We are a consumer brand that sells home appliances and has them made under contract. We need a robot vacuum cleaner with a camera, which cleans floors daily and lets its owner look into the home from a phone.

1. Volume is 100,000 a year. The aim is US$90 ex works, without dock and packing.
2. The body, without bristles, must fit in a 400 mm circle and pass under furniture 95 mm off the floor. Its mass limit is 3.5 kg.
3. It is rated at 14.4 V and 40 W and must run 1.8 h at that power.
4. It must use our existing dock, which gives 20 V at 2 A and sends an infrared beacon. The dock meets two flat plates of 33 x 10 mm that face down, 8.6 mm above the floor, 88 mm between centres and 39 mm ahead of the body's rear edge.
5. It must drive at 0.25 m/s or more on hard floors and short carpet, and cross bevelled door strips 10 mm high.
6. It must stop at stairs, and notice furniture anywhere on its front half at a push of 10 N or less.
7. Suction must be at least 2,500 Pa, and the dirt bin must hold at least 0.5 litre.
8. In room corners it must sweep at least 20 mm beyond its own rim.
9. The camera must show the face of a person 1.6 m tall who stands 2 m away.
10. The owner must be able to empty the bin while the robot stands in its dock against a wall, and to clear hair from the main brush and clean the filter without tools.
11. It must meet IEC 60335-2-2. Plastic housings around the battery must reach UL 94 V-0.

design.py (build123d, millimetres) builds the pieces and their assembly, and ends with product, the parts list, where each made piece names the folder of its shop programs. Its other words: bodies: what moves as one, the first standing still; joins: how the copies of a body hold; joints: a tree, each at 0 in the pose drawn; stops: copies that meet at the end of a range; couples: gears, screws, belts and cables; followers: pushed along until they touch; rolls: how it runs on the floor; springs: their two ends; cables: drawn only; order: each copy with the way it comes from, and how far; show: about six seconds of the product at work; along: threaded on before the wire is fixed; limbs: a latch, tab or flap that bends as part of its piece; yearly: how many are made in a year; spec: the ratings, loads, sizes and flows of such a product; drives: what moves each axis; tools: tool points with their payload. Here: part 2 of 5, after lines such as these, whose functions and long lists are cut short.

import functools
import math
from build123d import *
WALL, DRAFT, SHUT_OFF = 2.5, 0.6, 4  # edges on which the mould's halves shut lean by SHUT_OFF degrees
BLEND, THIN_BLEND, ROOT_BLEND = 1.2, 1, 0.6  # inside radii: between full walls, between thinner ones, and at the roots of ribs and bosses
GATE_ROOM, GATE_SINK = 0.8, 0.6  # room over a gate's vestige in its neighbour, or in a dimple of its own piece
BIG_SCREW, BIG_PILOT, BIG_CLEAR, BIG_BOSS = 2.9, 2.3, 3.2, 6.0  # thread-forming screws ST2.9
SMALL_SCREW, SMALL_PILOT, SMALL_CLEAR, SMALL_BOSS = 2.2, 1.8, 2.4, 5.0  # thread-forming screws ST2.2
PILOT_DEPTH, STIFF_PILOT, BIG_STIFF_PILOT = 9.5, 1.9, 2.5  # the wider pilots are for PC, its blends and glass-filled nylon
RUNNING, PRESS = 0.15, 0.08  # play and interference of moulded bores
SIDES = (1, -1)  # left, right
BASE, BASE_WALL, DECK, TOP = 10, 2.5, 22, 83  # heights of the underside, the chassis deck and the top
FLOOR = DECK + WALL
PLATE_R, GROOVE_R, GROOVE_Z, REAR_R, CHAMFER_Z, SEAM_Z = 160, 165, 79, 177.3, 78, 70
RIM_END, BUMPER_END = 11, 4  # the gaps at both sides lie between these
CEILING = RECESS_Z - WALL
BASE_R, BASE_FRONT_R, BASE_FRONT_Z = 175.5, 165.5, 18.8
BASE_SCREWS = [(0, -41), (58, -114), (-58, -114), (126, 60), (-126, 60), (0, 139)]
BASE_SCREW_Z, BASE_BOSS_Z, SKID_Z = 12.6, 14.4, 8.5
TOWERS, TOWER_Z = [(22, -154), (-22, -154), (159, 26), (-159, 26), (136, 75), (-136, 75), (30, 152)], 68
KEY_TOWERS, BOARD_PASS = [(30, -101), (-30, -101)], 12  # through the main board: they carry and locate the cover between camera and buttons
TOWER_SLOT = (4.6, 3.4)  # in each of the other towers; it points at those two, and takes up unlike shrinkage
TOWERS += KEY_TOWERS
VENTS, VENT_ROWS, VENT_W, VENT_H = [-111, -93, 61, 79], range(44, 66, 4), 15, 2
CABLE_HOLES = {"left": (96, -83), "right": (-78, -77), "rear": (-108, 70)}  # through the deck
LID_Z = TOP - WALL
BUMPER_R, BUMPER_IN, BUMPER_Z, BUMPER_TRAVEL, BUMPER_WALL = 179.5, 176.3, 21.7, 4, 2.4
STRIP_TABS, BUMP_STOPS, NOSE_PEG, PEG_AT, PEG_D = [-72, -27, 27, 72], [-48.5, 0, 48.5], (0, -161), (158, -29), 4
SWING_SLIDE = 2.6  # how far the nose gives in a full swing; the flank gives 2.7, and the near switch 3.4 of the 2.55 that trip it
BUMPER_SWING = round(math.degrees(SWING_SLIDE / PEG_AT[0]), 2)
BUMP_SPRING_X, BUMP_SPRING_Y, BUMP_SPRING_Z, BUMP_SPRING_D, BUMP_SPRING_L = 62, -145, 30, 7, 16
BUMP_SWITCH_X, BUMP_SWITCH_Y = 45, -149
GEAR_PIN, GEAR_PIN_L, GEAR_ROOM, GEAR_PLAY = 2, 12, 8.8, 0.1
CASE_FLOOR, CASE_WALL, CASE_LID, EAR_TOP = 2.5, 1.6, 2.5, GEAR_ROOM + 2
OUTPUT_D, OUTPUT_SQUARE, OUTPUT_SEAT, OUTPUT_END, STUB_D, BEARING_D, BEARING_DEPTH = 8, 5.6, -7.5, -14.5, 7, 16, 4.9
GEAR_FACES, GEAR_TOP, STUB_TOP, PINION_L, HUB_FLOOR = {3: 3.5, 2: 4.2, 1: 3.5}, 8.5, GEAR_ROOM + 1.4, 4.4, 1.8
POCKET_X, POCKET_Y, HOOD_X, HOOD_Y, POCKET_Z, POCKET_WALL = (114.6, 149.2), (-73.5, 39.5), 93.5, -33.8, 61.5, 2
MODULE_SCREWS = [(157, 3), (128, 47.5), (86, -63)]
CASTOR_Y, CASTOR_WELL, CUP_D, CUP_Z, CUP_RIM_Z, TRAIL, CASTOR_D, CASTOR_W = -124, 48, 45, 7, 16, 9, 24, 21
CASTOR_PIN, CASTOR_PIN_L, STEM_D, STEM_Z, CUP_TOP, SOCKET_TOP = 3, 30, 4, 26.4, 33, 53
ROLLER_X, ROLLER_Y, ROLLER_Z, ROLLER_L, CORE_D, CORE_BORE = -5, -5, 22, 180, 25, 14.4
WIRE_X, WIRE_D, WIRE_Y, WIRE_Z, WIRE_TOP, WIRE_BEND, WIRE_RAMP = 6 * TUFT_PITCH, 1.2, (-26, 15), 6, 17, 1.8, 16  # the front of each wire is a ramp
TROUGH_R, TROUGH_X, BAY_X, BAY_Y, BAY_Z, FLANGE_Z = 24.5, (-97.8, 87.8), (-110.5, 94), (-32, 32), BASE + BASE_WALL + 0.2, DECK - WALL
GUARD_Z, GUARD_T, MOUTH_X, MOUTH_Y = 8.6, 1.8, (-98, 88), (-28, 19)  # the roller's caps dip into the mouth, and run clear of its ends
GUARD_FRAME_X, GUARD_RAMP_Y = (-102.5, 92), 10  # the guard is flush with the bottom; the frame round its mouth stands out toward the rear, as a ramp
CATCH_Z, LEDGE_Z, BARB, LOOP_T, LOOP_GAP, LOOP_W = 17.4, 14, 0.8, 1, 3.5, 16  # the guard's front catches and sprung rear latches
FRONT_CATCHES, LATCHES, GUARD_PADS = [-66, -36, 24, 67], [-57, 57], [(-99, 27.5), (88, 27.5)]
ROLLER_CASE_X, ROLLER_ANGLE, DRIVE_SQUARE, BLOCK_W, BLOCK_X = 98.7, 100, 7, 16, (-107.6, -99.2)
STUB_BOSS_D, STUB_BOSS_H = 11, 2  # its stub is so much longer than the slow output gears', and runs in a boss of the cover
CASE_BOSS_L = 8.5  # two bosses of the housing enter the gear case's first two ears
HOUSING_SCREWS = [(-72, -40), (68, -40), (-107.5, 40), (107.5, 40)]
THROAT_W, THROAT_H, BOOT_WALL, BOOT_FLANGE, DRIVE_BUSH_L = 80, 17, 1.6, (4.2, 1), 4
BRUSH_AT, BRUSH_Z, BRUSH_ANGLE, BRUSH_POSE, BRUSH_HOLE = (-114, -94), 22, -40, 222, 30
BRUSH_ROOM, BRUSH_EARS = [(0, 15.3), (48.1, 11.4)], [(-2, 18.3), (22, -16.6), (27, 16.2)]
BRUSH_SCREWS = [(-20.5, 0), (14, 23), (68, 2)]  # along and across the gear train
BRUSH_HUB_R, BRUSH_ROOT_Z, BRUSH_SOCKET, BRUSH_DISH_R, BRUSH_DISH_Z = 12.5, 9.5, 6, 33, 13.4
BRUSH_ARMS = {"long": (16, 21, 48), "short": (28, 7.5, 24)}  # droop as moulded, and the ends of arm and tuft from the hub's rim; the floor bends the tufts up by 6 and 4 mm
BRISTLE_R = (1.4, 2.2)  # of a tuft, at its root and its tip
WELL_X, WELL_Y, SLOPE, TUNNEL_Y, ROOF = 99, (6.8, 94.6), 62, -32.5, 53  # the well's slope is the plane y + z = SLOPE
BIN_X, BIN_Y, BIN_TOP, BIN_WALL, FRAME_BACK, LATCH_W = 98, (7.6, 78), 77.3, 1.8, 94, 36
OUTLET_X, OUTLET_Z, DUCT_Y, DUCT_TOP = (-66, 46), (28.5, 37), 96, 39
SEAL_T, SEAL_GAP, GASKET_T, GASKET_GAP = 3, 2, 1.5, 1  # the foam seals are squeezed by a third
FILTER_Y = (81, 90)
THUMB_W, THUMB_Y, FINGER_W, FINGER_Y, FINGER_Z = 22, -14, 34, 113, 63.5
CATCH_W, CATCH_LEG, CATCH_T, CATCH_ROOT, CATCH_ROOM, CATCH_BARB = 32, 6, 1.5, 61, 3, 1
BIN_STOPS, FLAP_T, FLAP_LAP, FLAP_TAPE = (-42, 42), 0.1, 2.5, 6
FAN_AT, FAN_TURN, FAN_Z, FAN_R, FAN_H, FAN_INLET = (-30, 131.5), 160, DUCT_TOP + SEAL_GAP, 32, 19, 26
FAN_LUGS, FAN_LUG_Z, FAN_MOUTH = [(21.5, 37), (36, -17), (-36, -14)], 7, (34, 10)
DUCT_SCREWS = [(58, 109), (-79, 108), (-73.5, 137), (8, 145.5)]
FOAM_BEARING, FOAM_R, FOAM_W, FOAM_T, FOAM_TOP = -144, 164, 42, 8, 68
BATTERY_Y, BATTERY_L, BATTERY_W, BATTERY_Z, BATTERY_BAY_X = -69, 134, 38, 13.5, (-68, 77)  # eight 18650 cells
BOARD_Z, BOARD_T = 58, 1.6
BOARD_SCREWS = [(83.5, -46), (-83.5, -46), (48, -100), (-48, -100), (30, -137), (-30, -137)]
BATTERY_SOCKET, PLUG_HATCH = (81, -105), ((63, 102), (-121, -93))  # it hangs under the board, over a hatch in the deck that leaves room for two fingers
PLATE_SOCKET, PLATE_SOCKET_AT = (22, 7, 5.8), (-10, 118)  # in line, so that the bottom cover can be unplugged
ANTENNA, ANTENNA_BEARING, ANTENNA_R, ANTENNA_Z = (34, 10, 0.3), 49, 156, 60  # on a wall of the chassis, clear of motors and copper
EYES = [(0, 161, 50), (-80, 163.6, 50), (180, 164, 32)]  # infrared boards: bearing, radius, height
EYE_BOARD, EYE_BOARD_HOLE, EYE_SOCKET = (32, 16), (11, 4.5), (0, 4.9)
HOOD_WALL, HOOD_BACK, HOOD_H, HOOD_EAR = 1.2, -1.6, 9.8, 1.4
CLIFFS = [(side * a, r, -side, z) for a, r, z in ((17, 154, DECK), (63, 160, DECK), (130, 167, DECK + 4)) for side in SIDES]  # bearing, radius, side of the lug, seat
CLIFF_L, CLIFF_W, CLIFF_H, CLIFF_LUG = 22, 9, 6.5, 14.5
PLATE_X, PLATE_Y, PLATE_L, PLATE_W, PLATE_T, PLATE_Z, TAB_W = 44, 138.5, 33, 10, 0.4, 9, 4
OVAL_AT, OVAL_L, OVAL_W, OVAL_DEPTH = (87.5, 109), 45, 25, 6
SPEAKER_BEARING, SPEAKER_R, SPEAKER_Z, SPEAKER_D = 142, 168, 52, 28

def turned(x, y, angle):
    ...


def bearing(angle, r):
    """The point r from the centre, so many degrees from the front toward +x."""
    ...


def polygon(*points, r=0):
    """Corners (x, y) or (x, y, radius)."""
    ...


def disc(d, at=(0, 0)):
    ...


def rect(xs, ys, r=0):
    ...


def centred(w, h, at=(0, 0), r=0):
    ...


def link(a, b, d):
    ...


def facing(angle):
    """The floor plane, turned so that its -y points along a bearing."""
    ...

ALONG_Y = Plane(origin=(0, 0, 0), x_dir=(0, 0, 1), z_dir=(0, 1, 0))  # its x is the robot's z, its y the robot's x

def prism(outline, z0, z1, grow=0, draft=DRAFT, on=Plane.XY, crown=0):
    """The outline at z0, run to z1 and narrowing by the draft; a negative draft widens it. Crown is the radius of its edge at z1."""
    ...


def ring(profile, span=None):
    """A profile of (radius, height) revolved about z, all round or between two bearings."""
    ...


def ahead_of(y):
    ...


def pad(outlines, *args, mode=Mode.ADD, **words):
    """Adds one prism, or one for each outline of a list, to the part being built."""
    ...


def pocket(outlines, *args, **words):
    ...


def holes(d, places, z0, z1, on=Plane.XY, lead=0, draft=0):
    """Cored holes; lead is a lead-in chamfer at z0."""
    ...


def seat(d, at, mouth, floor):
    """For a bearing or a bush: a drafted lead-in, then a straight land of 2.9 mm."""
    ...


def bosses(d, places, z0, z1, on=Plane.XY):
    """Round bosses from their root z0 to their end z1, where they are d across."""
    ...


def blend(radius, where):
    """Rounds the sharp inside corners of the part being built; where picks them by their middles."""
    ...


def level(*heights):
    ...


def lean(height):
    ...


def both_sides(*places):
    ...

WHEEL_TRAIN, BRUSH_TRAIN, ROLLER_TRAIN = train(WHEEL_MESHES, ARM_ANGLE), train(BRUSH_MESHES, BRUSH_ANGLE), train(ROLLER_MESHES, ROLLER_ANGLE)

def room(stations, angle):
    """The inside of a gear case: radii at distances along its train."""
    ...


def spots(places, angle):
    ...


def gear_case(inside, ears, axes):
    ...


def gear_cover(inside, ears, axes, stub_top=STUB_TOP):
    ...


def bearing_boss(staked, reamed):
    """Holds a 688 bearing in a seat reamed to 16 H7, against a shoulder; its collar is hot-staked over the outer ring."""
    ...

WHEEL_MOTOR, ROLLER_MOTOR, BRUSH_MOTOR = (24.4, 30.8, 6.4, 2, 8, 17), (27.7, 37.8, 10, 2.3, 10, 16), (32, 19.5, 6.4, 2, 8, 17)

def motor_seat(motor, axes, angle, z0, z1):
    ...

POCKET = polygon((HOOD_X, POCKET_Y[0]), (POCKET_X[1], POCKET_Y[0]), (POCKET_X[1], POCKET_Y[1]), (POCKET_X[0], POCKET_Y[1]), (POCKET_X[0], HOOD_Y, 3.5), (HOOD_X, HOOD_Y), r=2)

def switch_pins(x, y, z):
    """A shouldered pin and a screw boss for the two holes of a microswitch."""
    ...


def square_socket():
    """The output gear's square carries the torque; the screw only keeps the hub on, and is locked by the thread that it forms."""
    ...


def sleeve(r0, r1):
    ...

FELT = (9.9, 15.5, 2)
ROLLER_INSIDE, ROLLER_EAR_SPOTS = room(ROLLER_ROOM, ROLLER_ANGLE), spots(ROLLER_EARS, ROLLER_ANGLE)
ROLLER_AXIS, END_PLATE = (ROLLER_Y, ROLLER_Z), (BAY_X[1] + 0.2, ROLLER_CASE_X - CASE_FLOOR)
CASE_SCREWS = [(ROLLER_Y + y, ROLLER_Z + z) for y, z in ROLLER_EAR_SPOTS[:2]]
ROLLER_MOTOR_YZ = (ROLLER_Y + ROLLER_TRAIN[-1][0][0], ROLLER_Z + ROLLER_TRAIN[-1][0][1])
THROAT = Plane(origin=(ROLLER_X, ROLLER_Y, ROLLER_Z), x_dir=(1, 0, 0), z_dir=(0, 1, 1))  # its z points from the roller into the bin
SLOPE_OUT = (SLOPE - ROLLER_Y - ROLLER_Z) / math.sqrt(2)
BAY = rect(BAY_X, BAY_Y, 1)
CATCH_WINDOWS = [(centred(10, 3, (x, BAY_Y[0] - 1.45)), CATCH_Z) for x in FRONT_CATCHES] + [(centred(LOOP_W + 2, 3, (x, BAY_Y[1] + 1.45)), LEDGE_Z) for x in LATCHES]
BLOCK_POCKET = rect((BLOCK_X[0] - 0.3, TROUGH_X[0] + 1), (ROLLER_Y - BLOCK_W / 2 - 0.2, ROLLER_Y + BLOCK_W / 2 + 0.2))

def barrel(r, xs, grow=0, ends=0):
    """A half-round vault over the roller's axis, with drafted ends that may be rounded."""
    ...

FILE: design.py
def make_roller_housing():
    """Screwed fast to the deck; the bristles, blades and strip are soft, and follow the floor."""
    with BuildPart() as housing:
        pad(BAY, FLANGE_Z, DECK, grow=1.8, draft=0)
        pad(BAY, FLANGE_Z, BAY_Z, grow=1.8)
        pad([link((x, y), (x - math.copysign(16, x) * (y > 0), y - math.copysign(9, y)), 9) for x, y in HOUSING_SCREWS], FLANGE_Z, DECK, draft=0)
        add([barrel(TROUGH_R, TROUGH_X, 1.8, THIN_BLEND + 1.8), barrel(9.8, (TROUGH_X[1], BAY_X[1] - 1), 1.8)])
        pad(BLOCK_POCKET, FLANGE_Z, ROLLER_Z + BLOCK_W / 2 + 2, grow=1.8)
        (ay, az), (by, bz) = CASE_SCREWS
        plate = polygon((BAY_Y[0] + 2, DECK - 1), (ay + 8, DECK - 1), (ay + 3.2, az + 3.4, 3), (by - 3.4, bz + 3.4, 3))
        add(prism(plate, END_PLATE[0] - 1, END_PLATE[1], draft=0, on=Plane.YZ) & prism(rect((END_PLATE[0] - 0.25, 110), (-60, 60)), DECK - 1, 60))
        blend(ROOT_BLEND, lambda at: at.Z > DECK - 0.1 and at.X < END_PLATE[1] - 1)
        pocket(rect((BAY_X[0], POCKET_WALL + 0.5 - HOOD_X), (HOOD_Y, HOOD_Y + POCKET_WALL + 0.1)), DECK, DECK + ROOT_BLEND, draft=0)  # the right wheel's housing stands here
        pocket(disc(ROLLER_MOTOR[0] + 1, ROLLER_MOTOR_YZ), BAY_X[1] - 1, ROLLER_CASE_X, draft=0, on=Plane.YZ)
        pocket(BAY, BAY_Z, FLANGE_Z, grow=0.07, crown=ROOT_BLEND)
        add([barrel(TROUGH_R, TROUGH_X, ends=THIN_BLEND), barrel(9.8, (TROUGH_X[1] - 2, ROLLER_CASE_X))], mode=Mode.SUBTRACT)
        pocket(rect((BAY_X[1] - 1, ROLLER_CASE_X), (ROLLER_Y - 10.1, ROLLER_Y + 10.1)), FLANGE_Z, BAY_Z, draft=-DRAFT)
        pocket(BLOCK_POCKET, FLANGE_Z, ROLLER_Z + BLOCK_W / 2)
        pocket(centred(THROAT_W, THROAT_H), 20, 30, draft=0, on=THROAT)
        for window, sill in CATCH_WINDOWS:
            pocket(window, sill, DECK + ROOT_BLEND, draft=-SHUT_OFF)
        holes(BIG_CLEAR, HOUSING_SCREWS, FLANGE_Z, DECK)
        bosses(SMALL_BOSS - 0.4, CASE_SCREWS, END_PLATE[1], END_PLATE[1] + CASE_BOSS_L, on=Plane.YZ)
        holes(SMALL_PILOT, CASE_SCREWS, END_PLATE[1] + CASE_BOSS_L, END_PLATE[1] + 1, on=Plane.YZ, lead=0.3)
    return housing.part


def make_roller_gear_case():
    with BuildPart() as case:
        bosses(SMALL_BOSS + 2.6, ROLLER_EAR_SPOTS[:2], 0, GEAR_ROOM)
        pad([disc(SMALL_BOSS + 2.8, p) for p in ROLLER_EAR_SPOTS[:2]], -CASE_FLOOR, 0, draft=0)
        gear_case(ROLLER_INSIDE, ROLLER_EAR_SPOTS, ROLLER_TRAIN)
        holes(SMALL_BOSS - 0.05, ROLLER_EAR_SPOTS[:2], -CASE_FLOOR, CASE_BOSS_L - CASE_FLOOR, lead=0.3, draft=DRAFT)
        holes(SMALL_CLEAR, ROLLER_EAR_SPOTS[:2], 0, GEAR_ROOM)
        pad(disc(19.3), -CASE_FLOOR, -5, draft=3)  # pilot in the housing's end
        seat(16 - PRESS, (0, 0), 0, -DRIVE_BUSH_L)  # 12 x 16 x 4 bush, shut in by the socket gear
        holes(16.3, [(0, 0)], 0, ROOT_BLEND)
        holes(12.6, [(0, 0)], -DRIVE_BUSH_L, -5)
        motor_seat(ROLLER_MOTOR, ROLLER_TRAIN, ROLLER_ANGLE, -CASE_FLOOR, 0)
    return case.part


def make_roller_gear_cover():
    with BuildPart() as cover:
        pad([disc(SMALL_BOSS + 2.6, p) for p in ROLLER_EAR_SPOTS[:2]], GEAR_ROOM, GEAR_ROOM + CASE_LID, draft=0)
        bosses(STUB_BOSS_D, [(0, 0)], GEAR_ROOM + CASE_LID, GEAR_ROOM + CASE_LID + STUB_BOSS_H)
        gear_cover(ROLLER_INSIDE, ROLLER_EAR_SPOTS, ROLLER_TRAIN, STUB_TOP + STUB_BOSS_H)
    return cover.part


def make_duct_boot():
    """Built along its own z, from the roller's axis."""
    with BuildPart() as boot:
        pad(centred(THROAT_W, THROAT_H, r=2), SLOPE_OUT, 20, grow=BOOT_WALL, draft=0)
        pad(centred(THROAT_W, THROAT_H, r=2), SLOPE_OUT, SLOPE_OUT + BOOT_FLANGE[1], grow=BOOT_FLANGE[0], draft=0)
        pocket(centred(THROAT_W, THROAT_H, r=2), 19, SLOPE_OUT + 2, draft=0)
        add(sleeve(0, TROUGH_R + 1.3), mode=Mode.SUBTRACT)  # saddle, pressed 0.6 on the trough
    return boot.part


GUARD_TOP, WIRE_PLACES = GUARD_Z + GUARD_T, [ROLLER_X + side * WIRE_X for side in SIDES]
WIRE_ENDS, FLUSH_TOP = [(x, y) for x in WIRE_PLACES for y in WIRE_Y], BASE + GUARD_T
SCRAPER_Y, SCRAPER_TOP = (21.1, 22.9), 13.2  # the strip's tongue stands in a groove of the guard
GUARD_RIM, LOOP_Y = FLANGE_Z - 0.2, (BAY_Y[1] - 0.2 - LOOP_T - LOOP_GAP, BAY_Y[1] - 0.2 - LOOP_T)


def latch_loop():
    """The section of a rear latch: up from the plate, over, and down to its finger tab. 9 N on the tab draws the barb in."""
    (a, b), t, top, edge = LOOP_Y, LOOP_T, GUARD_RIM, BAY_Y[1] - 0.2
    barb = [(edge, LEDGE_Z + 2.8), (BAY_Y[1] + BARB, LEDGE_Z + 0.6), (BAY_Y[1] + BARB, LEDGE_Z + 0.1), (edge, LEDGE_Z + 0.1)]
    return polygon((a - t, GUARD_Z), (a - t + 0.1, top, 1.4), (edge - 0.1, top, 1.4), *barb, (edge, GUARD_Z), (b, GUARD_Z), (b - 0.1, top - t, 0.6), (a + 0.1, top - t, 0.6), (a, GUARD_Z))


def make_guard():
    with BuildPart() as guard:
        front, rear = BAY_Y[0] + 0.2, BAY_Y[1] - 0.2
        pad(rect((BAY_X[0] + 0.2, 97), (front, rear), 1), BASE, FLUSH_TOP, draft=0)
        pad(polygon((front + 1.5, BASE), (GUARD_RAMP_Y, GUARD_Z), (rear, GUARD_Z), (rear, BASE)), *GUARD_FRAME_X, draft=0, on=Plane.YZ)
        pad(BAY, FLUSH_TOP, GUARD_RIM, grow=-0.2)
        pocket(rect(BAY_X, BAY_Y, 2.5), FLANGE_Z, FLUSH_TOP, grow=-1.4, crown=ROOT_BLEND)
        pad(rect((BAY_X[0] + 1, BAY_X[1] - 1), (MOUTH_Y[1] + 0.5, MOUTH_Y[1] + 1.9)), FLUSH_TOP, GUARD_RIM)  # leads the dirt up, and shuts the latches off from the air way
        pad(rect((MOUTH_X[0] - 1.5, MOUTH_X[1] + 1.5), (MOUTH_Y[1] + 1, SCRAPER_Y[1] + 1.4)), FLUSH_TOP, SCRAPER_TOP + 1.4, draft=1)
        pocket(rect(MOUTH_X, (SCRAPER_Y[1] + 1.2, BAY_Y[1] - 1.4)), FLANGE_Z, GUARD_TOP)
        blend(ROOT_BLEND, lambda at: at.Y > MOUTH_Y[1] + 1 and MOUTH_X[0] + 1 < at.X < MOUTH_X[1] - 1 and GUARD_TOP - 0.1 < at.Z < GUARD_RIM - 1)
        pocket(rect((MOUTH_X[0] - 0.1, MOUTH_X[1] + 0.1), SCRAPER_Y), GUARD_Z, SCRAPER_TOP)
        for x in FRONT_CATCHES:  # each catch is a tongue of the wall, with a barb
            pocket([centred(1.4, 4.6, (x + side * 4.7, BAY_Y[0])) for side in SIDES], FLUSH_TOP, FLANGE_Z, draft=-DRAFT)
            barb = [(-0.6, CATCH_Z + 0.1), (BARB, CATCH_Z + 0.1), (BARB, CATCH_Z + 0.4), (-0.4, GUARD_RIM), (-0.6, GUARD_RIM)]
            pad(polygon(*[(BAY_Y[0] - d, z) for d, z in barb]), x - 3.7, x + 3.7, draft=0, on=Plane.YZ)
        for x in LATCHES:
            left, right = x - LOOP_W / 2, x + LOOP_W / 2
            pocket(rect((left - 1.4, right + 1.4), (LOOP_Y[0], BAY_Y[1] + 1)), GUARD_Z, GUARD_TOP, draft=0)
            pocket(rect((left - 1.4, right + 1.4), (LOOP_Y[0] + 1, BAY_Y[1] + 1)), GUARD_TOP, FLANGE_Z, draft=-DRAFT)
            add(prism(latch_loop(), left, right, draft=0, on=Plane.YZ) & prism(rect((left + 0.01, right - 0.01), (20, 40)), GUARD_Z, FLANGE_Z, draft=SHUT_OFF))
            pad(polygon((left, LOOP_Y[1]), (right, LOOP_Y[1]), (right, 40, 4), (left, 40, 4)), GUARD_Z, GUARD_TOP, draft=0)  # finger tab
        pad(centred(2, 14, (sum(BLOCK_X) / 2, ROLLER_Y)), FLUSH_TOP, ROLLER_Z - BLOCK_W / 2)  # holds the bearing block up
        pad(centred(1.4, 24, (BAY_X[1] - 1.4, ROLLER_Y)), FLUSH_TOP, GUARD_RIM)
        blend(ROOT_BLEND, lambda at: level(FLUSH_TOP)(at) and BAY_X[1] - 2.5 < at.X < BAY_X[1] - 2)
        pad(rect((BAY_X[1] - 1, BAY_X[1] + 1), (front + 1.5, rear - 1.5)), FLUSH_TOP, FLUSH_TOP + 1, draft=0)  # a blend outside the end wall
        pocket(rect((BAY_X[1] - 0.3, 100), (-40, 40), 1), GUARD_RIM, FLUSH_TOP, crown=ROOT_BLEND)
        holes(FELT[1] + 1.5, [(ROLLER_Y, ROLLER_Z)], BAY_X[1] - 3, BAY_X[1] + 3, on=Plane.YZ)  # the drive cap's felt washer runs here
        pocket(centred(1, 21, (BAY_X[1], ROLLER_Y)), FLUSH_TOP, FLANGE_Z, draft=-DRAFT)  # and the gear case's pilot here
        pocket(rect(MOUTH_X, MOUTH_Y, 1.5), GUARD_Z, BASE, draft=0)
        pocket(rect(MOUTH_X, MOUTH_Y, 1.5), BASE, FLUSH_TOP, draft=0)
        for y, edge, z in zip(WIRE_Y, (front + 2.2, MOUTH_Y[1] - 0.8), (FLUSH_TOP, GUARD_Z)):  # the wires' front bends lie level with the bottom
            pad([link((x, y), (x, edge), 3.8) for x in WIRE_PLACES], z, z + GUARD_T)
            pad([disc(3.7, (x, y)) for x in WIRE_PLACES], z + GUARD_T, WIRE_TOP + 0.3)
        holes(WIRE_D + 0.1, WIRE_ENDS, GUARD_Z, WIRE_TOP + 0.3)
    return guard.part


WIRE_NOSE = BASE + 0.2
WIRE_PATH = [(WIRE_Y[0], WIRE_TOP), (WIRE_Y[0], WIRE_NOSE), (WIRE_Y[0] + (WIRE_NOSE - WIRE_Z) / math.tan(math.radians(WIRE_RAMP)), WIRE_Z), (WIRE_Y[1], WIRE_Z), (WIRE_Y[1], WIRE_TOP)]


def make_guard_wire():
    with BuildPart() as wire:
        with BuildLine(Plane.YZ):
            FilletPolyline(*WIRE_PATH, radius=WIRE_BEND)
        with BuildSketch(Plane((0, WIRE_Y[0], WIRE_TOP))):
            Circle(WIRE_D / 2)
        sweep()
    return wire.part


SCRAPER = [(19.3, GUARD_Z), (SCRAPER_Y[0], GUARD_Z), (SCRAPER_Y[0], SCRAPER_TOP - 0.2), (SCRAPER_Y[1], SCRAPER_TOP - 0.2), (SCRAPER_Y[1], GUARD_Z), (24, GUARD_Z),
           (24, GUARD_Z - 1.2), (20.4, GUARD_Z - 1.2), (15.6, 0), (14.8, 0.5)]  # (y, z); its lip lies on the floor


def make_guard_strip():
    with BuildPart() as strip:
        pad(polygon(*SCRAPER), *MOUTH_X, draft=0, on=Plane.YZ)
    return strip.part


def sheet(outline, thick, hole=None):
    with BuildPart() as part:
        pad(outline, 0, thick, draft=0)
        if hole:
            pocket(hole, 0, thick, draft=0)
    return part.part


def make_guard_pad():
    return sheet(centred(6, 6.5, r=1), 1)


# ---- Side brush; the hub and the gear case have their origin on the output's axis, level with the case's floor
BRUSH_INSIDE, BRUSH_EAR_SPOTS, BRUSH_LUGS = room(BRUSH_ROOM, BRUSH_ANGLE), spots(BRUSH_EARS, BRUSH_ANGLE), spots(BRUSH_SCREWS, BRUSH_ANGLE)
BRUSH_FIXINGS = [(BRUSH_AT[0] + x, BRUSH_AT[1] + y) for x, y in BRUSH_LUGS]
BRUSH_ARM_PLACES = {kind: [Rot(0, 0, first + 120 * k) * Location((BRUSH_HUB_R, 0, BRUSH_ROOT_Z - BRUSH_Z), (0, 90 + BRUSH_ARMS[kind][0], 0)) for k in range(3)] for kind, first in (("long", 0), ("short", 60))}


def make_brush_gear_case(staked=True, reamed=True):
    with BuildPart() as case:
        pad([link(p, turned(min(max(s, 0), BRUSH_ROOM[1][0]), 0, BRUSH_ANGLE), 8) for p, (s, _) in zip(BRUSH_LUGS, BRUSH_SCREWS)], -CASE_FLOOR, 0, draft=0)
        gear_case(BRUSH_INSIDE, BRUSH_EAR_SPOTS, BRUSH_TRAIN)
        bearing_boss(staked, reamed)
        holes(BIG_CLEAR, BRUSH_LUGS, -CASE_FLOOR, 0)
    return case.part


def make_brush_gear_cover():
    with BuildPart() as cover:
        gear_cover(BRUSH_INSIDE, BRUSH_EAR_SPOTS, BRUSH_TRAIN)
        motor_seat(BRUSH_MOTOR, BRUSH_TRAIN, BRUSH_ANGLE, GEAR_ROOM + CASE_LID, GEAR_ROOM)
    return cover.part


def brush_tuft(kind, free=False):
    """Straight when it is free; the floor bends it level, toward its own -x."""
    (droop, arm, tip), (root, end) = BRUSH_ARMS[kind], BRISTLE_R
    slope = math.radians(droop)
    bend = (BRUSH_ROOT_Z - arm * math.sin(slope) - end) / (1 - math.cos(slope))

    def section(s):
        a = 0 if free else min(s / bend, slope)
        rest = s - a * bend
        at = (bend * (math.cos(a) - 1) - rest * math.sin(a), 0, arm + bend * math.sin(a) + rest * math.cos(a))
        return Wire.make_circle(root + (end - root) * s / (tip - arm), Plane(at, (math.cos(a), 0, math.sin(a)), (-math.sin(a), 0, math.cos(a))))

    with BuildPart() as tuft:
        pad(disc(2 * root), arm - BRUSH_SOCKET, arm, draft=0)
        add(Solid.make_loft([section((tip - arm) * k / 6) for k in ((0, 6) if free else range(7))]))
    return tuft.part


def make_long_tuft():
    return brush_tuft("long")


def make_short_tuft():
    return brush_tuft("short")


CORE_FLANGE, CORE_FOOT = polygon(*[turned(7.2, 0, 30 + 60 * k) for k in range(6)], r=1), OUTPUT_END - HUB_FLOOR


def make_brush_core():
    """The hard middle of the soft hub, which the screw clamps."""
    with BuildPart() as core:
        pad(CORE_FLANGE, CORE_FOOT, CORE_FOOT - 1.4, draft=0)
        bosses(10.1, [(0, 0)], CORE_FOOT, OUTPUT_SEAT)
        square_socket()
        pocket(rect((0, 6), (-1.3, 1.3)), OUTPUT_SEAT, OUTPUT_SEAT - GATE_SINK, draft=30)  # the gate lies below the bearing's seat
    return core.part


def make_brush_hub():
    low, waist = CORE_FOOT - 2.6, BRUSH_ROOT_Z - BRUSH_Z
    with BuildPart() as hub:
        add(ring([(0, low), (9, low, 2), (BRUSH_HUB_R, waist - 3.5, 2), (BRUSH_HUB_R + 0.1, waist), (BRUSH_HUB_R - 0.1, OUTPUT_SEAT - 2), (0, OUTPUT_SEAT - 2)]))
        for kind, (_, arm, _) in BRUSH_ARMS.items():
            with Locations(*BRUSH_ARM_PLACES[kind]):
                add(ring([(0, -1.5), (2.4, -1.5), (2.3, arm, 0.4), (BRISTLE_R[0], arm), (BRISTLE_R[0], arm - BRUSH_SOCKET), (0, arm - BRUSH_SOCKET)]))
        add(ring([(0, CORE_FOOT), (8, CORE_FOOT), (BRUSH_HUB_R - 2.2, waist - 2), (BRUSH_HUB_R - 2, OUTPUT_SEAT), (0, OUTPUT_SEAT)]), mode=Mode.SUBTRACT)
        pocket(CORE_FLANGE, CORE_FOOT, CORE_FOOT - 1.4, draft=0)
        holes(6.4, [(0, 0)], CORE_FOOT, low)
    return hub.part


# ---- Bin and air way
def across(xs, zs, r=0):
    """An outline for features that run along y."""
    return rect(zs, xs, r)


BIN = across((-BIN_X, BIN_X), (FLOOR, BIN_TOP), 4)
BIN_SLOPE, RIDGE, RIDGE_L = SLOPE_OUT + BOOT_FLANGE[1] + SEAL_GAP, 0.9, 4
SPIGOT_Y, HOOK_Y, HOOK_W = BIN_Y[1] - 5.5, BIN_Y[1] - 2.2, 16  # the frame hooks into the bin's floor and is latched at the top
HOOK_WINDOWS = [rect((side * 50 - HOOK_W / 2 - 0.3, side * 50 + HOOK_W / 2 + 0.3), (SPIGOT_Y + 0.5, HOOK_Y + 0.1)) for side in SIDES]


CATCH_Y, CATCH_TOP, COVER_EDGE = (BIN_Y[0], BIN_Y[0] + CATCH_T), LID_Z - 0.8, WELL_Y[0] - 0.6
INLET_Z, INLET_H = ROLLER_Z + (BIN_SLOPE + BIN_WALL / 2) / math.sqrt(2), 11
FLAP_Z = (INLET_Z - INLET_H / 2 - FLAP_LAP, INLET_Z + INLET_H / 2 + 4.5)
FLAP_L = round((FLAP_Z[1] - FLAP_Z[0]) * math.sqrt(2), 1)
FLAP_PLANE = Plane(origin=(ROLLER_X, ROLLER_Y + ROLLER_Z + (BIN_SLOPE + BIN_WALL) * math.sqrt(2) - FLAP_Z[1], FLAP_Z[1]), x_dir=(1, 0, 0), z_dir=THROAT.z_dir)  # its y runs down the slope


def catch_nook(grow=0):
    """The room in the bin's front into which its catch gives."""
    return prism(across((-CATCH_W / 2 - 1.2, CATCH_W / 2 + 1.2), (CATCH_ROOT, BIN_TOP + 5)), CATCH_Y[1] + CATCH_ROOM + grow, 0, grow, -DRAFT, ALONG_Y)


def bin_body(inset, back):
    return prism(BIN, back, BIN_Y[0] + inset, -inset, on=ALONG_Y) - prism(centred(300, 200), -60, BIN_SLOPE + inset, draft=0, on=THROAT) - catch_nook(inset)


CATCH_BACK = [(CATCH_Y[1] + 0.1, CATCH_ROOT - 0.5), (CATCH_Y[1] - 0.1, CATCH_TOP)]
NAIL_RECESS = centred(LATCH_W - 6, 8, (0, BIN_Y[1] - RIDGE_L - 7), 2.5)


def make_bin():
    (front, back), ledge, tip = CATCH_Y, CEILING - 0.1, COVER_EDGE - CATCH_BARB
    with BuildPart() as box:
        add(bin_body(0, BIN_Y[1]))
        pad(across((-LATCH_W / 2, LATCH_W / 2), (BIN_TOP - 1, BIN_TOP + RIDGE)), BIN_Y[1] - RIDGE_L, BIN_Y[1], draft=0, on=ALONG_Y)  # the latch's ridge
        add(bin_body(BIN_WALL, BIN_Y[1]), mode=Mode.SUBTRACT)
        blend(THIN_BLEND, lambda at: at.Y < SPIGOT_Y - 10)
        pocket(NAIL_RECESS, BIN_TOP + 1, BIN_TOP - 0.8, draft=20)
        # the catch: two legs and a thumb bar; its barbs hold the bin down on its seal, under the top cover, and 9 N on the bar frees them
        pad(polygon((front, CATCH_ROOT - 0.5), *CATCH_BACK, (front, CATCH_TOP)), -CATCH_W / 2, CATCH_W / 2, draft=0, on=Plane.YZ)
        pocket(across((CATCH_LEG - CATCH_W / 2, CATCH_W / 2 - CATCH_LEG), (CATCH_ROOT, ledge - 6)), front - 1, back + 1, draft=0, on=ALONG_Y)
        for side in SIDES:
            pad(polygon((front, ledge - 4.7), (front, ledge), (tip, ledge), (tip, ledge - 0.5)), side * (THUMB_W / 2 + 1), side * CATCH_W / 2, draft=0, on=Plane.YZ)
        pocket(across((ROLLER_X - THROAT_W / 2, ROLLER_X + THROAT_W / 2), (INLET_Z - INLET_H / 2, INLET_Z + INLET_H / 2), 2), BIN_Y[0], 40, draft=0, on=ALONG_Y)
        pocket(HOOK_WINDOWS, FLOOR - 1, FLOOR + BIN_WALL + 0.5, draft=0)
    return box.part


def make_inlet_flap():
    """A film, taped along its upper edge inside the bin: the air lifts it, and it falls shut over the inlet when the fan stops."""
    return sheet(rect((-THROAT_W / 2 - FLAP_LAP, THROAT_W / 2 + FLAP_LAP), (0, FLAP_L), 2), FLAP_T)


FRAME_IN, OUTLET, LATCH_Z = BIN_WALL + 1.3, across(OUTLET_X, OUTLET_Z, 2), BIN_TOP + RIDGE + 0.1


def make_filter_frame():
    with BuildPart() as frame:
        pad(BIN, BIN_Y[1], FRAME_BACK, on=ALONG_Y)
        chamfer(frame.faces().sort_by(Axis.Y)[-1].edges(), 1.3)  # leads in past the outlet's seal
        pad(BIN, BIN_Y[1], SPIGOT_Y, grow=-BIN_WALL - 0.1, on=ALONG_Y)
        root, tip = FLOOR + BIN_WALL + 0.4, FLOOR + BIN_WALL - BARB
        for x in (-50, 50):
            pad(polygon((HOOK_Y, root), (HOOK_Y, tip), (HOOK_Y - 0.6, tip), (SPIGOT_Y + 0.2, root)), x - HOOK_W / 2, x + HOOK_W / 2, draft=0, on=Plane.YZ)
        pad([across((x - 1, x + 1), (BIN_TOP - 1, LATCH_Z + 1.4)) for x in (-LATCH_W / 2 - 1.5, LATCH_W / 2 + 1.5)], BIN_Y[1], FRAME_BACK - 2, on=ALONG_Y)
        pocket(BIN, SPIGOT_Y, FRAME_BACK - WALL, grow=-FRAME_IN, on=ALONG_Y, crown=ROOT_BLEND)
        pad([across((x - 0.7, x + 0.7), (OUTLET_Z[1] + 2, BIN_TOP - 2)) for x in range(-80, 81, 32)], FILTER_Y[1], FRAME_BACK - WALL, draft=0, on=ALONG_Y)
        pocket(OUTLET, FRAME_BACK - WALL, FRAME_BACK, draft=0, on=ALONG_Y)
    return frame.part


def make_bin_latch():
    """A fingernail under its free end lifts the hook over the bin's ridge."""
    low, hook = LATCH_Z, BIN_Y[1] - RIDGE_L - 0.1
    with BuildPart() as latch:
        pad(rect((-LATCH_W / 2, LATCH_W / 2), (hook - 5, FRAME_BACK - 1), 2.5), low, low + 1.4, draft=0)
        pad(centred(LATCH_W - 4, 3.5, (0, FRAME_BACK - 4)), BIN_TOP - 0.12, low, draft=0)
        pad(polygon((hook, low), (hook, low - RIDGE), (hook - 0.5, low - RIDGE), (hook - 1.8, low)), 3 - LATCH_W / 2, LATCH_W / 2 - 3, draft=0, on=Plane.YZ)
    return latch.part


def make_filter():
    with BuildPart() as part:
        pad(BIN, *FILTER_Y, grow=0.3 - FRAME_IN, on=ALONG_Y)  # its felt edge is squeezed 0.4 all round
        for y, depth in zip(FILTER_Y, (7, -7)):  # pleats
            pocket([polygon((x - 2.4, y), (x + 2.4, y), (x, y + depth)) for x in range(-87 + 3 * (depth < 0), 88, 6)], FLOOR + 6, BIN_TOP - 6, draft=0)
    return part.part


def make_filter_mesh():
    with BuildPart() as part:
        pad(BIN, FILTER_Y[0] - 0.6, FILTER_Y[0], grow=-FRAME_IN - 0.3, draft=0, on=ALONG_Y)
    return part.part


OUTLET_W, OUTLET_H, SEAL_W = OUTLET_X[1] - OUTLET_X[0], OUTLET_Z[1] - OUTLET_Z[0], 3.5


def make_inlet_seal():
    return sheet(centred(THROAT_W + 2 * BOOT_FLANGE[0], THROAT_H + 2 * BOOT_FLANGE[0], r=6), SEAL_T, centred(THROAT_W, THROAT_H, r=2))


def make_outlet_seal():
    return sheet(centred(OUTLET_W + 2 * SEAL_W, OUTLET_H + 2 * SEAL_W, r=4), SEAL_T, centred(OUTLET_W, OUTLET_H, r=2))


def make_fan_seal():
    return sheet(disc(FAN_INLET + 16), SEAL_T, disc(FAN_INLET + 2))


def by_fan(x, y):
    dx, dy = turned(x, y, FAN_TURN)
    return FAN_AT[0] + dx, FAN_AT[1] + dy


FAN_PLACE, FAN_POSTS, GROMMET_H = Location((*FAN_AT, FAN_Z), (0, 0, FAN_TURN)), [by_fan(*p) for p in FAN_LUGS], 4.5
DUCT_X = (OUTLET_X[0] - 6, OUTLET_X[1] + 6)
PLENUM = polygon((DUCT_X[0], DUCT_Y), (DUCT_X[1], DUCT_Y), (DUCT_X[1], 104, 5), (-16, 156, 16), (-62, 164.4, 4), (DUCT_X[0], 120, 12))


DUCT_Z, DUCT_LUG_Z = FLOOR + GASKET_GAP, FLOOR + 2.8


def make_duct_gasket():
    with BuildPart() as gasket:
        pad(PLENUM, 0, GASKET_T, draft=0)
        pocket(PLENUM, 0, GASKET_T, grow=-3.6, draft=0)
    return gasket.part


def make_fan_duct():
    """Its lugs seat on the deck, its walls on the gasket."""
    with BuildPart() as duct:
        pad([link(p, (p[0] - math.copysign(9, p[0]), p[1] - 4), 9) for p in DUCT_SCREWS], FLOOR, DUCT_LUG_Z, draft=0)
        pocket(PLENUM, FLOOR, DUCT_Z, grow=0.2, draft=0)
        pad(PLENUM, DUCT_Z, DUCT_TOP)
        pocket(PLENUM, DUCT_Z, DUCT_TOP - 2, grow=-2, crown=THIN_BLEND)
        pad(polygon((DUCT_Y, DUCT_Z), (DUCT_Y + 1.5, DUCT_Z), (DUCT_Y + 1.5, DUCT_TOP - 1), (DUCT_Y + 2.4, DUCT_TOP - 1), (DUCT_Y + 1.9, CEILING - 0.2), (DUCT_Y, CEILING - 0.2)),
            DUCT_X[0] + 0.5, DUCT_X[1] - 0.5, draft=0, on=Plane.YZ)  # closes the well's back
        pocket(across((-FINGER_W / 2 - 2.5, FINGER_W / 2 + 2.5), (FINGER_Z - 2.3, TOP)), DUCT_Y - 1, DUCT_Y + 3, draft=0, on=ALONG_Y)  # the top cover's finger cup enters here
        bosses(BIG_BOSS, FAN_POSTS, DUCT_TOP, FAN_Z + FAN_LUG_Z)
        blend(ROOT_BLEND, lambda at: level(DUCT_TOP)(at) and at.Y > DUCT_Y + 2)
        holes(BIG_PILOT, FAN_POSTS, FAN_Z + FAN_LUG_Z, DUCT_TOP - 0.8, lead=0.3, draft=DRAFT)
        holes(FAN_INLET + 2, [FAN_AT], DUCT_TOP - 2, DUCT_TOP)
        holes(BIG_CLEAR, DUCT_SCREWS, FLOOR, DUCT_LUG_Z)
        pocket(OUTLET, DUCT_Y - 1, DUCT_Y + 3.5, draft=0, on=ALONG_Y)
    return duct.part


FAN_OUTLET = rect((FAN_MOUTH[1], FAN_R), (0, FAN_H), 2)


def foam_side(extra=0):
    """All that lies beyond the foam's inner face, in the fan's coordinates."""
    return prism(rect((-60, 60), (-FOAM_R - 60, -FOAM_R - extra)), 0, 100, draft=0, on=facing(FOAM_BEARING)).moved(FAN_PLACE.inverse())


def make_exhaust_duct():
    """In the fan's coordinates: its cuff is stretched over the outlet, and the foam at its mouth keeps it there."""
    with BuildPart() as duct:
        for grow, mode in ((1.2, Mode.ADD), (-0.35, Mode.SUBTRACT)):
            pad(FAN_OUTLET, FAN_MOUTH[0] - 3, FAN_MOUTH[0], grow=grow, draft=0, on=Plane.YZ, mode=mode)
            pad(FAN_OUTLET, FAN_MOUTH[0], 90, grow=grow, draft=-3, on=Plane.YZ, mode=mode)
        add(foam_side(0.4), mode=Mode.SUBTRACT)
    return duct.part


def make_exhaust_foam():
    return sheet(centred(FOAM_W, FOAM_TOP - FLOOR, r=1), FOAM_T)


BATTERY_PAD, PAD_Z = centred(110, 30, r=3), BATTERY_Z - 1.4


def make_battery_pad():
    return sheet(BATTERY_PAD, 2)


# ---- Chassis
DECK_FRONT, THUMB_BAY = disc(2 * 168, (0, 1.9)), rect((-CATCH_W / 2 - 2, CATCH_W / 2 + 2), (THUMB_Y, WELL_Y[0] + 1), 2)
BATTERY_BAY = rect(BATTERY_BAY_X, (BATTERY_Y - BATTERY_W / 2 - 0.7, BATTERY_Y + BATTERY_W / 2 + 0.7), 1.7)
WELL, TUNNEL_X = rect((-WELL_X, WELL_X), WELL_Y, 1.5), POCKET_X[0] - POCKET_WALL - 0.3
MOTOR_WINDOW = polygon((50, TUNNEL_Y + 3), (BAY_X[1] - 3, TUNNEL_Y + 3), (BAY_X[1] - 3, TUNNEL_Y - 3), (TUNNEL_X + 2, TUNNEL_Y - 3), (TUNNEL_X + 2, 11),
                       (WELL_X + 3, 11), (WELL_X + 3, WELL_Y[0] - 2.6), (50, WELL_Y[0] - 2.6))


def by_bearing(angle, r, x, y):
    """A point given in the frame of something that stands at radius r on a bearing and looks along its own -y."""
    return turned(x, y - r, angle)

EYE_POSTS = [(by_bearing(a, r, side * EYE_BOARD_HOLE[0], EYE_BOARD_HOLE[1]), z) for a, r, z in EYES for side in SIDES]
CLIFF_SCREWS = [(by_bearing(a, r, way * CLIFF_LUG, 0), z) for a, r, way, z in CLIFFS]
POSTS = [(p, BOARD_Z, BIG_BOSS, BIG_STIFF_PILOT) for p in BOARD_SCREWS] + [(p, z, SMALL_BOSS, STIFF_PILOT) for p, z in EYE_POSTS]
TOWER_BORE, POST_PILOT = 8.4, 7


def swing_way(x, y):
    """How far a point of the bumper moves in a full swing from the left."""
    turn = math.radians(BUMPER_SWING)
    return -turn * (y - NOSE_PEG[1]), SWING_SLIDE + turn * x


def bump_stop(angle):
    """A lug of the deck that takes a knock at the end of the bumper's travel or swing."""
    x, y = bearing(abs(angle), BUMPER_IN)
    gap = -Vector(swing_way(x, y)).dot(Vector(x, y).normalized()) + 0.05 if angle else BUMPER_TRAVEL
    return prism(disc(2 * BUMPER_IN + 0.1, (0, gap)), DECK, FLOOR, draft=0, on=facing(angle)) & prism(rect((-7, 7), (-180, -160)), DECK, FLOOR, draft=0, on=facing(angle))


def peg_window(side):
    (x, y), (dx, dy), r = PEG_AT, swing_way(*PEG_AT), PEG_D / 2 + 0.05
    return rect(sorted((side * (x + dx - r - 0.1), side * (x - dx + r + 0.1))), (y - r, y + dy + r + 0.2), r)


def tunnel(grow):
    """The vault over the roller housing; its rear slope is the front of the bin's well."""
    slope = SLOPE - (WALL - grow) * math.sqrt(2)
    profile = polygon((TUNNEL_Y - grow, DECK), (slope - DECK, DECK), (slope - ROOF - grow, ROOF + grow, 0 if grow else 2), (TUNNEL_Y - grow + lean(ROOF + grow - DECK), ROOF + grow, 2 + grow))
    return prism(profile, -TUNNEL_X - 3, TUNNEL_X + 3, draft=0, on=Plane.YZ)


def well_room():
    """The room for the bin, down to the deck and the tunnel's slope."""
    room = prism(WELL, FLOOR, CEILING + 1, draft=-DRAFT) - prism(centred(300, 200), -60, SLOPE_OUT, draft=0, on=THROAT)
    return room.fillet(BLEND, [edge for edge in room.edges() if edge.bounding_box().max.Z < CEILING])


def tower_slot(x, y):
    way = Vector(x, y - KEY_TOWERS[0][1]).normalized() * (TOWER_SLOT[0] - TOWER_SLOT[1]) / 2
    return link((x - way.X, y - way.Y), (x + way.X, y + way.Y), TOWER_SLOT[1])


def cliff_nooks(grow=0):
    """The rear cliff sensors lie higher, inside the bottom cover's shoulder."""
    return [prism(rect((-way * (CLIFF_L / 2 + 0.5), way * (CLIFF_LUG + 3)), (-r - CLIFF_W / 2 - 0.3 - grow * 1.2, -r + CLIFF_W / 2 + 0.3), 2), DECK, z + grow, grow, on=facing(a)) for a, r, way, z in CLIFFS if z > DECK]


def wall_openings():
    """Vents, speaker holes and the dock sensor's window, all drawn out toward +y."""
    openings = [(x, z, VENT_W, VENT_H) for x in VENTS for z in VENT_ROWS] + [(0, EYES[2][2] + BOARD_T + HOOD_H / 2, EYE_BOARD[0], HOOD_H - 2)]
    openings += [(bearing(SPEAKER_BEARING, REAR_R)[0] + 4 * i, SPEAKER_Z + 4 * k, 0, 2) for i in range(-2, 3) for k in range(-2, 3) if abs(i * k) < 4]
    return [prism(centred(h, w, (z, x), 0.8) if w else disc(h, (z, x)), math.sqrt((REAR_R - 3) ** 2 - (abs(x) + (w or h) / 2) ** 2), REAR_R + 2, draft=-DRAFT if w else 0, on=ALONG_Y) for x, z, w, h in openings]


def make_chassis():
    with BuildPart() as chassis:
        add(ring([(0, DECK), (REAR_R + 0.5, DECK), (REAR_R, SEAM_Z), (REAR_R - 2, SEAM_Z), (REAR_R - 2.5, FLOOR, BLEND), (0, FLOOR)], (90, 270)))
        pad(rect((-200, 200), (RIM_END, 200)), DECK, SEAM_Z, mode=Mode.INTERSECT)
        pad(rect((-168.5, 168.5), (-7, RIM_END + 3)), DECK, FLOOR, draft=0)
        add(prism(DECK_FRONT, DECK, FLOOR, draft=0) & ahead_of(0))
        add([bump_stop(angle) for angle in BUMP_STOPS])
        wall = (167.2, -8), (169.8, -8), (169.8, RIM_END, BLEND), (176, RIM_END), (176, RIM_END + 2.6), (167.2, RIM_END + 2.6, BLEND + 2.6)
        pad([polygon(*[(side * x, *rest) for x, *rest in wall]) for side in SIDES], DECK, SEAM_Z)  # behind the gaps
        blend(BLEND, lambda at: abs(at.X) > 167 and at.Z > FLOOR - 0.1)
        # the bin's well, the roller's tunnel, the battery's bay and the castor's dome
        add(tunnel(WALL))
        pad(WELL, FLOOR, CEILING, grow=2.7)
        pad(THUMB_BAY, ROOF + WALL, CEILING, grow=WALL)
        pad(BATTERY_BAY, FLOOR, ROOF + WALL, grow=WALL, crown=BLEND + WALL)
        pad(BATTERY_BAY, DECK, BASE_BOSS_Z, grow=1.8)
        pad(disc(CASTOR_WELL, (0, CASTOR_Y)), FLOOR, CUP_TOP + WALL, grow=WALL, crown=BLEND + WALL)
        bosses(8.4, [(0, CASTOR_Y)], CUP_TOP, SOCKET_TOP)
        pad(centred(ANTENNA[0] + 2, 2.6, (0, -ANTENNA_R - 1.3)), FLOOR, ANTENNA_Z + ANTENNA[1] / 2 + 1, on=facing(ANTENNA_BEARING))
        blend(BLEND, lambda at: abs(at.X) < 150 and math.hypot(at.X, at.Y) < 162)
        add(well_room(), mode=Mode.SUBTRACT)
        pocket(THUMB_BAY, CEILING, ROOF + WALL, grow=0.2, crown=BLEND)
        stop = polygon((WELL_Y[0] - 1, ROOF), (BIN_Y[0], ROOF), (BIN_Y[0] - 0.15, 67), (WELL_Y[0] - 1, 73))
        add([prism(stop, x - 2, x + 2, draft=0, on=Plane.YZ) & prism(centred(2.4, 20, (x, WELL_Y[0])), ROOF, CEILING) for x in BIN_STOPS])  # these hold the bin against the outlet's seal
        # towers, posts and bosses
        add([prism(disc(TOWER_BORE + 3.6, p), FLOOR, TOWER_Z + 2 * (p in KEY_TOWERS), draft=1) for p in TOWERS])
        holes(BIG_BOSS + 0.2, KEY_TOWERS, TOWER_Z, TOWER_Z + 2, draft=-15)
        add([prism(disc(d, p), z, FLOOR, draft=-1) for p, z, d, _ in POSTS])
        pad(link(BOARD_SCREWS[0], (BATTERY_BAY_X[1], BATTERY_Y + BATTERY_W / 2), 4.6), FLOOR, ROOF + WALL)  # ties the nearest post to the battery's bay
        raised = both_sides(*MODULE_SCREWS) + HOUSING_SCREWS + BRUSH_FIXINGS
        bosses(BIG_BOSS, raised, FLOOR, DECK + PILOT_DEPTH)
        bosses(BIG_BOSS, BASE_SCREWS, DECK, BASE_BOSS_Z)
        bosses(BIG_BOSS, DUCT_SCREWS, DECK, FLOOR - 7.5)
        pad(centred(SPEAKER_D + 4, 2.4, (0, -SPEAKER_R - 0.9)), FLOOR, SPEAKER_Z + 8, on=facing(SPEAKER_BEARING))  # speaker's cradle
        blend(ROOT_BLEND, level(DECK, FLOOR))
        add(cliff_nooks(1.8))
        for p, z in CLIFF_SCREWS:
            bosses(SMALL_BOSS, [p], FLOOR, z + 6.5)
        for side in SIDES:
            x, y = side * BUMP_SPRING_X, BUMP_SPRING_Y
            r = BUMP_SPRING_D / 2 + 0.15
            pad(rect((x - r - 2, x + r + 2), (y - 10, y + 2)), FLOOR, BUMP_SPRING_Z + 5)  # its cradle holds the spring in line with the bumper's peg
            cradle = polygon((BUMP_SPRING_Z - r, x - r, r - 0.1), (BUMP_SPRING_Z - r, x + r, r - 0.1), (BUMP_SPRING_Z + 6, x + r + 0.1), (BUMP_SPRING_Z + 6, x - r - 0.1))
            add(prism(cradle, y - 11, y + 1, draft=0, on=ALONG_Y) & prism(rect((x - 9, x + 9), (y - 12, y)), BUMP_SPRING_Z - r - 1, BUMP_SPRING_Z + 6, draft=-DRAFT), mode=Mode.SUBTRACT)
            switch_pins(side * BUMP_SWITCH_X, BUMP_SWITCH_Y, FLOOR)
        pad([rect((side * (FOAM_W / 2 - 0.4), side * (FOAM_W / 2 + 1.8)), (-FOAM_R - 7, -FOAM_R + 2)) for side in SIDES], FLOOR, FLOOR + 16, on=facing(FOAM_BEARING))
        pocket(polygon((-12, SPEAKER_Z - 12, 11.5), (12, SPEAKER_Z - 12, 11.5), (12.3, SPEAKER_Z + 9), (-12.3, SPEAKER_Z + 9)), SPEAKER_R - 1, SPEAKER_R + 3, draft=0, on=Plane.XZ.rotated((0, 0, SPEAKER_BEARING)))
        # hollows, from below
        add(tunnel(0), mode=Mode.SUBTRACT)
        pocket(BATTERY_BAY, BASE_BOSS_Z, ROOF, grow=0.1, crown=BLEND)
        pad(rect((BATTERY_L / 2 + 0.4, BATTERY_BAY_X[1] + 1), (BATTERY_Y - 9, BATTERY_Y - 11)), ROOF, DECK)  # stops the battery short of its leads' room
        blend(ROOT_BLEND, lambda at: at.X > BATTERY_L / 2 and at.X < BATTERY_BAY_X[1] + 1 and abs(at.Y - BATTERY_Y + 10) < 2)
        add(cliff_nooks(), mode=Mode.SUBTRACT)
        pocket(disc(CASTOR_WELL, (0, CASTOR_Y)), DECK, CUP_TOP, crown=BLEND)
        pocket([disc(TOWER_BORE, p) for p in TOWERS], DECK, TOWER_Z - 2, draft=1)
        add([prism(disc(pilot + 0.6, p), z - POST_PILOT, DECK, draft=-1) for p, z, _, pilot in POSTS if z - POST_PILOT > DECK] + [prism(disc(pilot, p), z, z - POST_PILOT, draft=0) for p, z, _, pilot in POSTS], mode=Mode.SUBTRACT)
        # openings
        pocket(rect((DUCT_X[0] - 0.3, DUCT_X[1] + 0.3), (WELL_Y[1] - 2, WELL_Y[1] + 5)), FLOOR, CEILING, draft=-DRAFT)
        pocket(PLENUM, FLOOR, FLOOR + BLEND, grow=0.2, draft=0)  # the duct's gasket lies flat
        module = prism(POCKET, DECK, CEILING, POCKET_WALL + 0.3, -DRAFT)
        add([module, module.mirror(Plane.YZ)], mode=Mode.SUBTRACT)
        pocket(MOTOR_WINDOW, FLOOR, CEILING + 0.1, draft=-DRAFT)
        pocket(rect((-TUNNEL_X - 2, POCKET_WALL + 0.5 - HOOD_X), (TUNNEL_Y - 3, TUNNEL_Y + 4.5)), DECK, CEILING + 0.1, draft=-DRAFT)  # the vault's front wall ends short of the right wheel's housing
        pocket(centred(THROAT_W, THROAT_H, r=2), SLOPE_OUT - 4, SLOPE_OUT + 1, grow=BOOT_WALL + 0.1, draft=0, on=THROAT)
        with Locations(BRUSH_AT):
            pocket([disc(SMALL_BOSS + 1.2, p) for p in BRUSH_EAR_SPOTS], DECK, FLOOR, draft=0)
            pocket(BRUSH_INSIDE, DECK, FLOOR, grow=CASE_WALL + 0.4, draft=0)
            pocket(disc(BRUSH_MOTOR[0] + 1, BRUSH_TRAIN[-1][0]), DECK, FLOOR, draft=0)
            pocket(centred(20, 8, (2, 17)), DECK, FLOOR, draft=0)
        pocket([link(NOSE_PEG, (0, NOSE_PEG[1] + BUMPER_TRAVEL + 0.2), PEG_D + 0.3), *map(peg_window, SIDES), rect(*PLUG_HATCH, 5)], DECK, FLOOR, draft=0)
        holes(BIG_STIFF_PILOT, raised, DECK, DECK + PILOT_DEPTH, lead=0.3)
        for p, z in CLIFF_SCREWS:
            holes(STIFF_PILOT, [p], z, z + 6.5, lead=0.3)
        holes(BIG_STIFF_PILOT, BASE_SCREWS, BASE_BOSS_Z, FLOOR - 1.2, lead=0.3)
        holes(BIG_STIFF_PILOT, DUCT_SCREWS, FLOOR, FLOOR - 7.5, lead=0.3)
        pocket([disc(BIG_CLEAR, p) if p in KEY_TOWERS else tower_slot(*p) for p in TOWERS], TOWER_Z - 2, TOWER_Z, draft=0)
        holes(STEM_D + 0.2, [(0, CASTOR_Y)], CUP_TOP, SOCKET_TOP, lead=0.2)
        holes(10, CABLE_HOLES.values(), DECK, FLOOR)
        pocket(centred(18, 7, (0, BIN_Y[1] - 1), 2), FLOOR, FLOOR - GATE_ROOM, draft=30)  # clears the bin's gate mark
        pocket(rect((BATTERY_L / 2 + 1, BATTERY_BAY_X[1] - 1), (BATTERY_Y - BATTERY_W / 2 - 3.5, BATTERY_Y - BATTERY_W / 2)), BASE_BOSS_Z, DECK)  # for the pack's leads
        add(wall_openings(), mode=Mode.SUBTRACT)
    return chassis.part


# ---- Bottom cover
BASE_PLAN = polygon((-190, 200), (-190, 29), (-BASE_FRONT_R, 6), (-BASE_FRONT_R, -BASE_FRONT_R, BASE_FRONT_R), (BASE_FRONT_R, -BASE_FRONT_R, BASE_FRONT_R), (BASE_FRONT_R, 6), (190, 29), (190, 200))
WHEEL_OPENING = [(114.6, -38.5, 1), (132, -38.5), (132, -44, 1), (147.6, -44, 1), (147.6, 21, 1), (134.6, 21), (134.6, 39.5, 1), (114.6, 39.5, 1)]
OVAL = link((OVAL_AT[0], OVAL_AT[1] - (OVAL_L - OVAL_W) / 2), (OVAL_AT[0], OVAL_AT[1] + (OVAL_L - OVAL_W) / 2), OVAL_W)
CASE_RELIEF = rect((BAY_X[1], ROLLER_CASE_X + 13), (ROLLER_Y - 6, ROLLER_Y + 6), 1)  # room for the roller's gear case
RIM_SLIT, RIM_SLIT_Z = rect((-15, 15), (-BASE_FRONT_R - 1, -BASE_FRONT_R + 3.6)), BASE_FRONT_Z - 1.6  # ahead of the front cliff windows
CHARGE_PLATES, GATE_MARK = both_sides((PLATE_X, PLATE_Y)), (0, 39)


def dish(inset):
    return ring([(0, BASE + inset), (162 - 0.375 * inset, BASE + inset, 42 - inset), (BASE_R - 1.52 * inset + 1.14 * (inset > 0), DECK - 0.1 + (inset > 0)), (0, DECK - 0.1 + (inset > 0))])


def brush_dish(inset=0):
    """The hollow round the side brush's hub."""
    return ring([(0, BASE - 1), (BRUSH_DISH_R + 4 + inset / 4, BASE - 1 + inset), (BRUSH_DISH_R - 14 + inset / 4, BRUSH_DISH_Z + inset, 12), (0, BRUSH_DISH_Z + inset)]).moved(Location(BRUSH_AT))


def cliff_window(r):
    """Those at the sides break through the front rim."""
    edge = -r - (8 if 0 < BASE_FRONT_R - r < 8 and r < 162 else 5.2)
    return polygon((-12.5, edge, 1), (12.5, edge, 1), (12.5, 6.5 - r, 9), (-12.5, 6.5 - r, 9))


def make_bottom_cover():
    inner = BASE + BASE_WALL
    with BuildPart() as cover:
        add(dish(0) & prism(BASE_PLAN, DECK, BASE - 1, draft=1))
        pocket(rect((-200, 200), (-200, RIM_END)), BASE_FRONT_Z, DECK, draft=-SHUT_OFF)  # the bumper's strip passes over the front rim
        add(dish(BASE_WALL) & prism(BASE_PLAN, DECK + 1, BASE, -BASE_WALL, 1), mode=Mode.SUBTRACT)
        add(brush_dish(BASE_WALL) & dish(1) & prism(BASE_PLAN, DECK, BASE, -1, 1))
        add(brush_dish(), mode=Mode.SUBTRACT)
        pad([disc(9.6, p) for p in BASE_SCREWS], inner, BASE_BOSS_Z, draft=0)
        length, width, _ = PLATE_SOCKET
        pad([centred(length - 6, 1.4, (PLATE_SOCKET_AT[0], PLATE_SOCKET_AT[1] + side * (width / 2 + 0.75))) for side in SIDES], inner, inner + 3, draft=0)  # seat of the plates' socket
        pad(disc(20, BASE_SCREWS[-1]), BASE + 0.4, SKID_Z, grow=1, draft=68)  # rear skid
        pad([centred(PLATE_L + 5, PLATE_W + 5, p, 4) for p in CHARGE_PLATES], inner, PLATE_Z, grow=0.7, draft=20)
        pocket([centred(PLATE_L + 2, PLATE_W, p, 2) for p in CHARGE_PLATES], inner, inner + 2.8, draft=0)
        pad(disc(CASTOR_WELL + 3.4, (0, CASTOR_Y)), inner, DECK - 0.1)
        pad([centred(1.4, 48, (x, 80)) for x in (-100, -60, -20, 20, 60)] + [centred(190, 1.4, (-25, y)) for y in (62, 98)], inner, inner + 3, draft=0)  # ribs
        pocket(disc(CASTOR_WELL, (0, CASTOR_Y)), inner, DECK, draft=-DRAFT)
        holes(CASTOR_WELL, [(0, CASTOR_Y)], BASE, inner)
        pocket([polygon(*[(side * p[0], *p[1:]) for p in WHEEL_OPENING]) for side in SIDES] + [rect((BAY_X[0] - 0.1, 97.3), (BAY_Y[0] - BARB - 0.1, BAY_Y[1] + BARB + 0.1), 1.2), OVAL], BASE - 1, inner + 4, draft=0)
        holes(BRUSH_HOLE, [BRUSH_AT], BASE - 1, DECK)
        for angle, r, *_ in CLIFFS:
            pocket(cliff_window(r), BASE - 1, DECK, draft=0, on=facing(angle))
        for angle, *_ in CLIFFS[:2]:
            pocket(RIM_SLIT, RIM_SLIT_Z, DECK, draft=0, on=facing(angle))
        pocket([polygon((x - 9, BAY_Y[1] - 1), (x + 9, BAY_Y[1] - 1), (x + 9, 45, 5), (x - 9, 45, 5)) for x in LATCHES], BASE, BASE + 0.9, draft=0)  # finger recesses
        pocket(centred(134, 29, (0, -75), 10), BASE, BASE + 0.3, draft=0)  # label recess
        pocket(BATTERY_PAD, inner, PAD_Z, grow=0.5, draft=0, on=Plane((0, BATTERY_Y, 0)))
        pocket(CASE_RELIEF, inner, inner - 0.5, draft=20)
        pocket([rect(xs, (-9, 8)) for xs in ((97, 115), (-115, -110))], BASE, BASE + 0.6, draft=0)  # channels from the bay to the wheels
        pocket(centred(2 * GATE_ROOM, 7, (BAY_X[0], 0), 0.5), BASE, inner, draft=0)  # clears the guard's gate mark
        with Locations(GATE_MARK):
            add(ring([(3.2, BASE), (4.4, BASE), (4.3, BASE + 0.4), (3.3, BASE + 0.4)]), mode=Mode.SUBTRACT)
        pocket([disc(6.6, p) for p in BASE_SCREWS], SKID_Z, BASE_SCREW_Z, draft=1)
        holes(BIG_CLEAR, BASE_SCREWS, BASE_SCREW_Z, BASE_BOSS_Z)
        pocket([centred(1.4, TAB_W + 0.4, (x + side * (PLATE_L / 2 - 0.2), y)) for x, y in CHARGE_PLATES for side in SIDES], PLATE_Z, inner, draft=0)
    return cover.part


TAB_BEND, TAB_FOLD = 0.4, 3
TAB_RISE = BASE + BASE_WALL - PLATE_Z
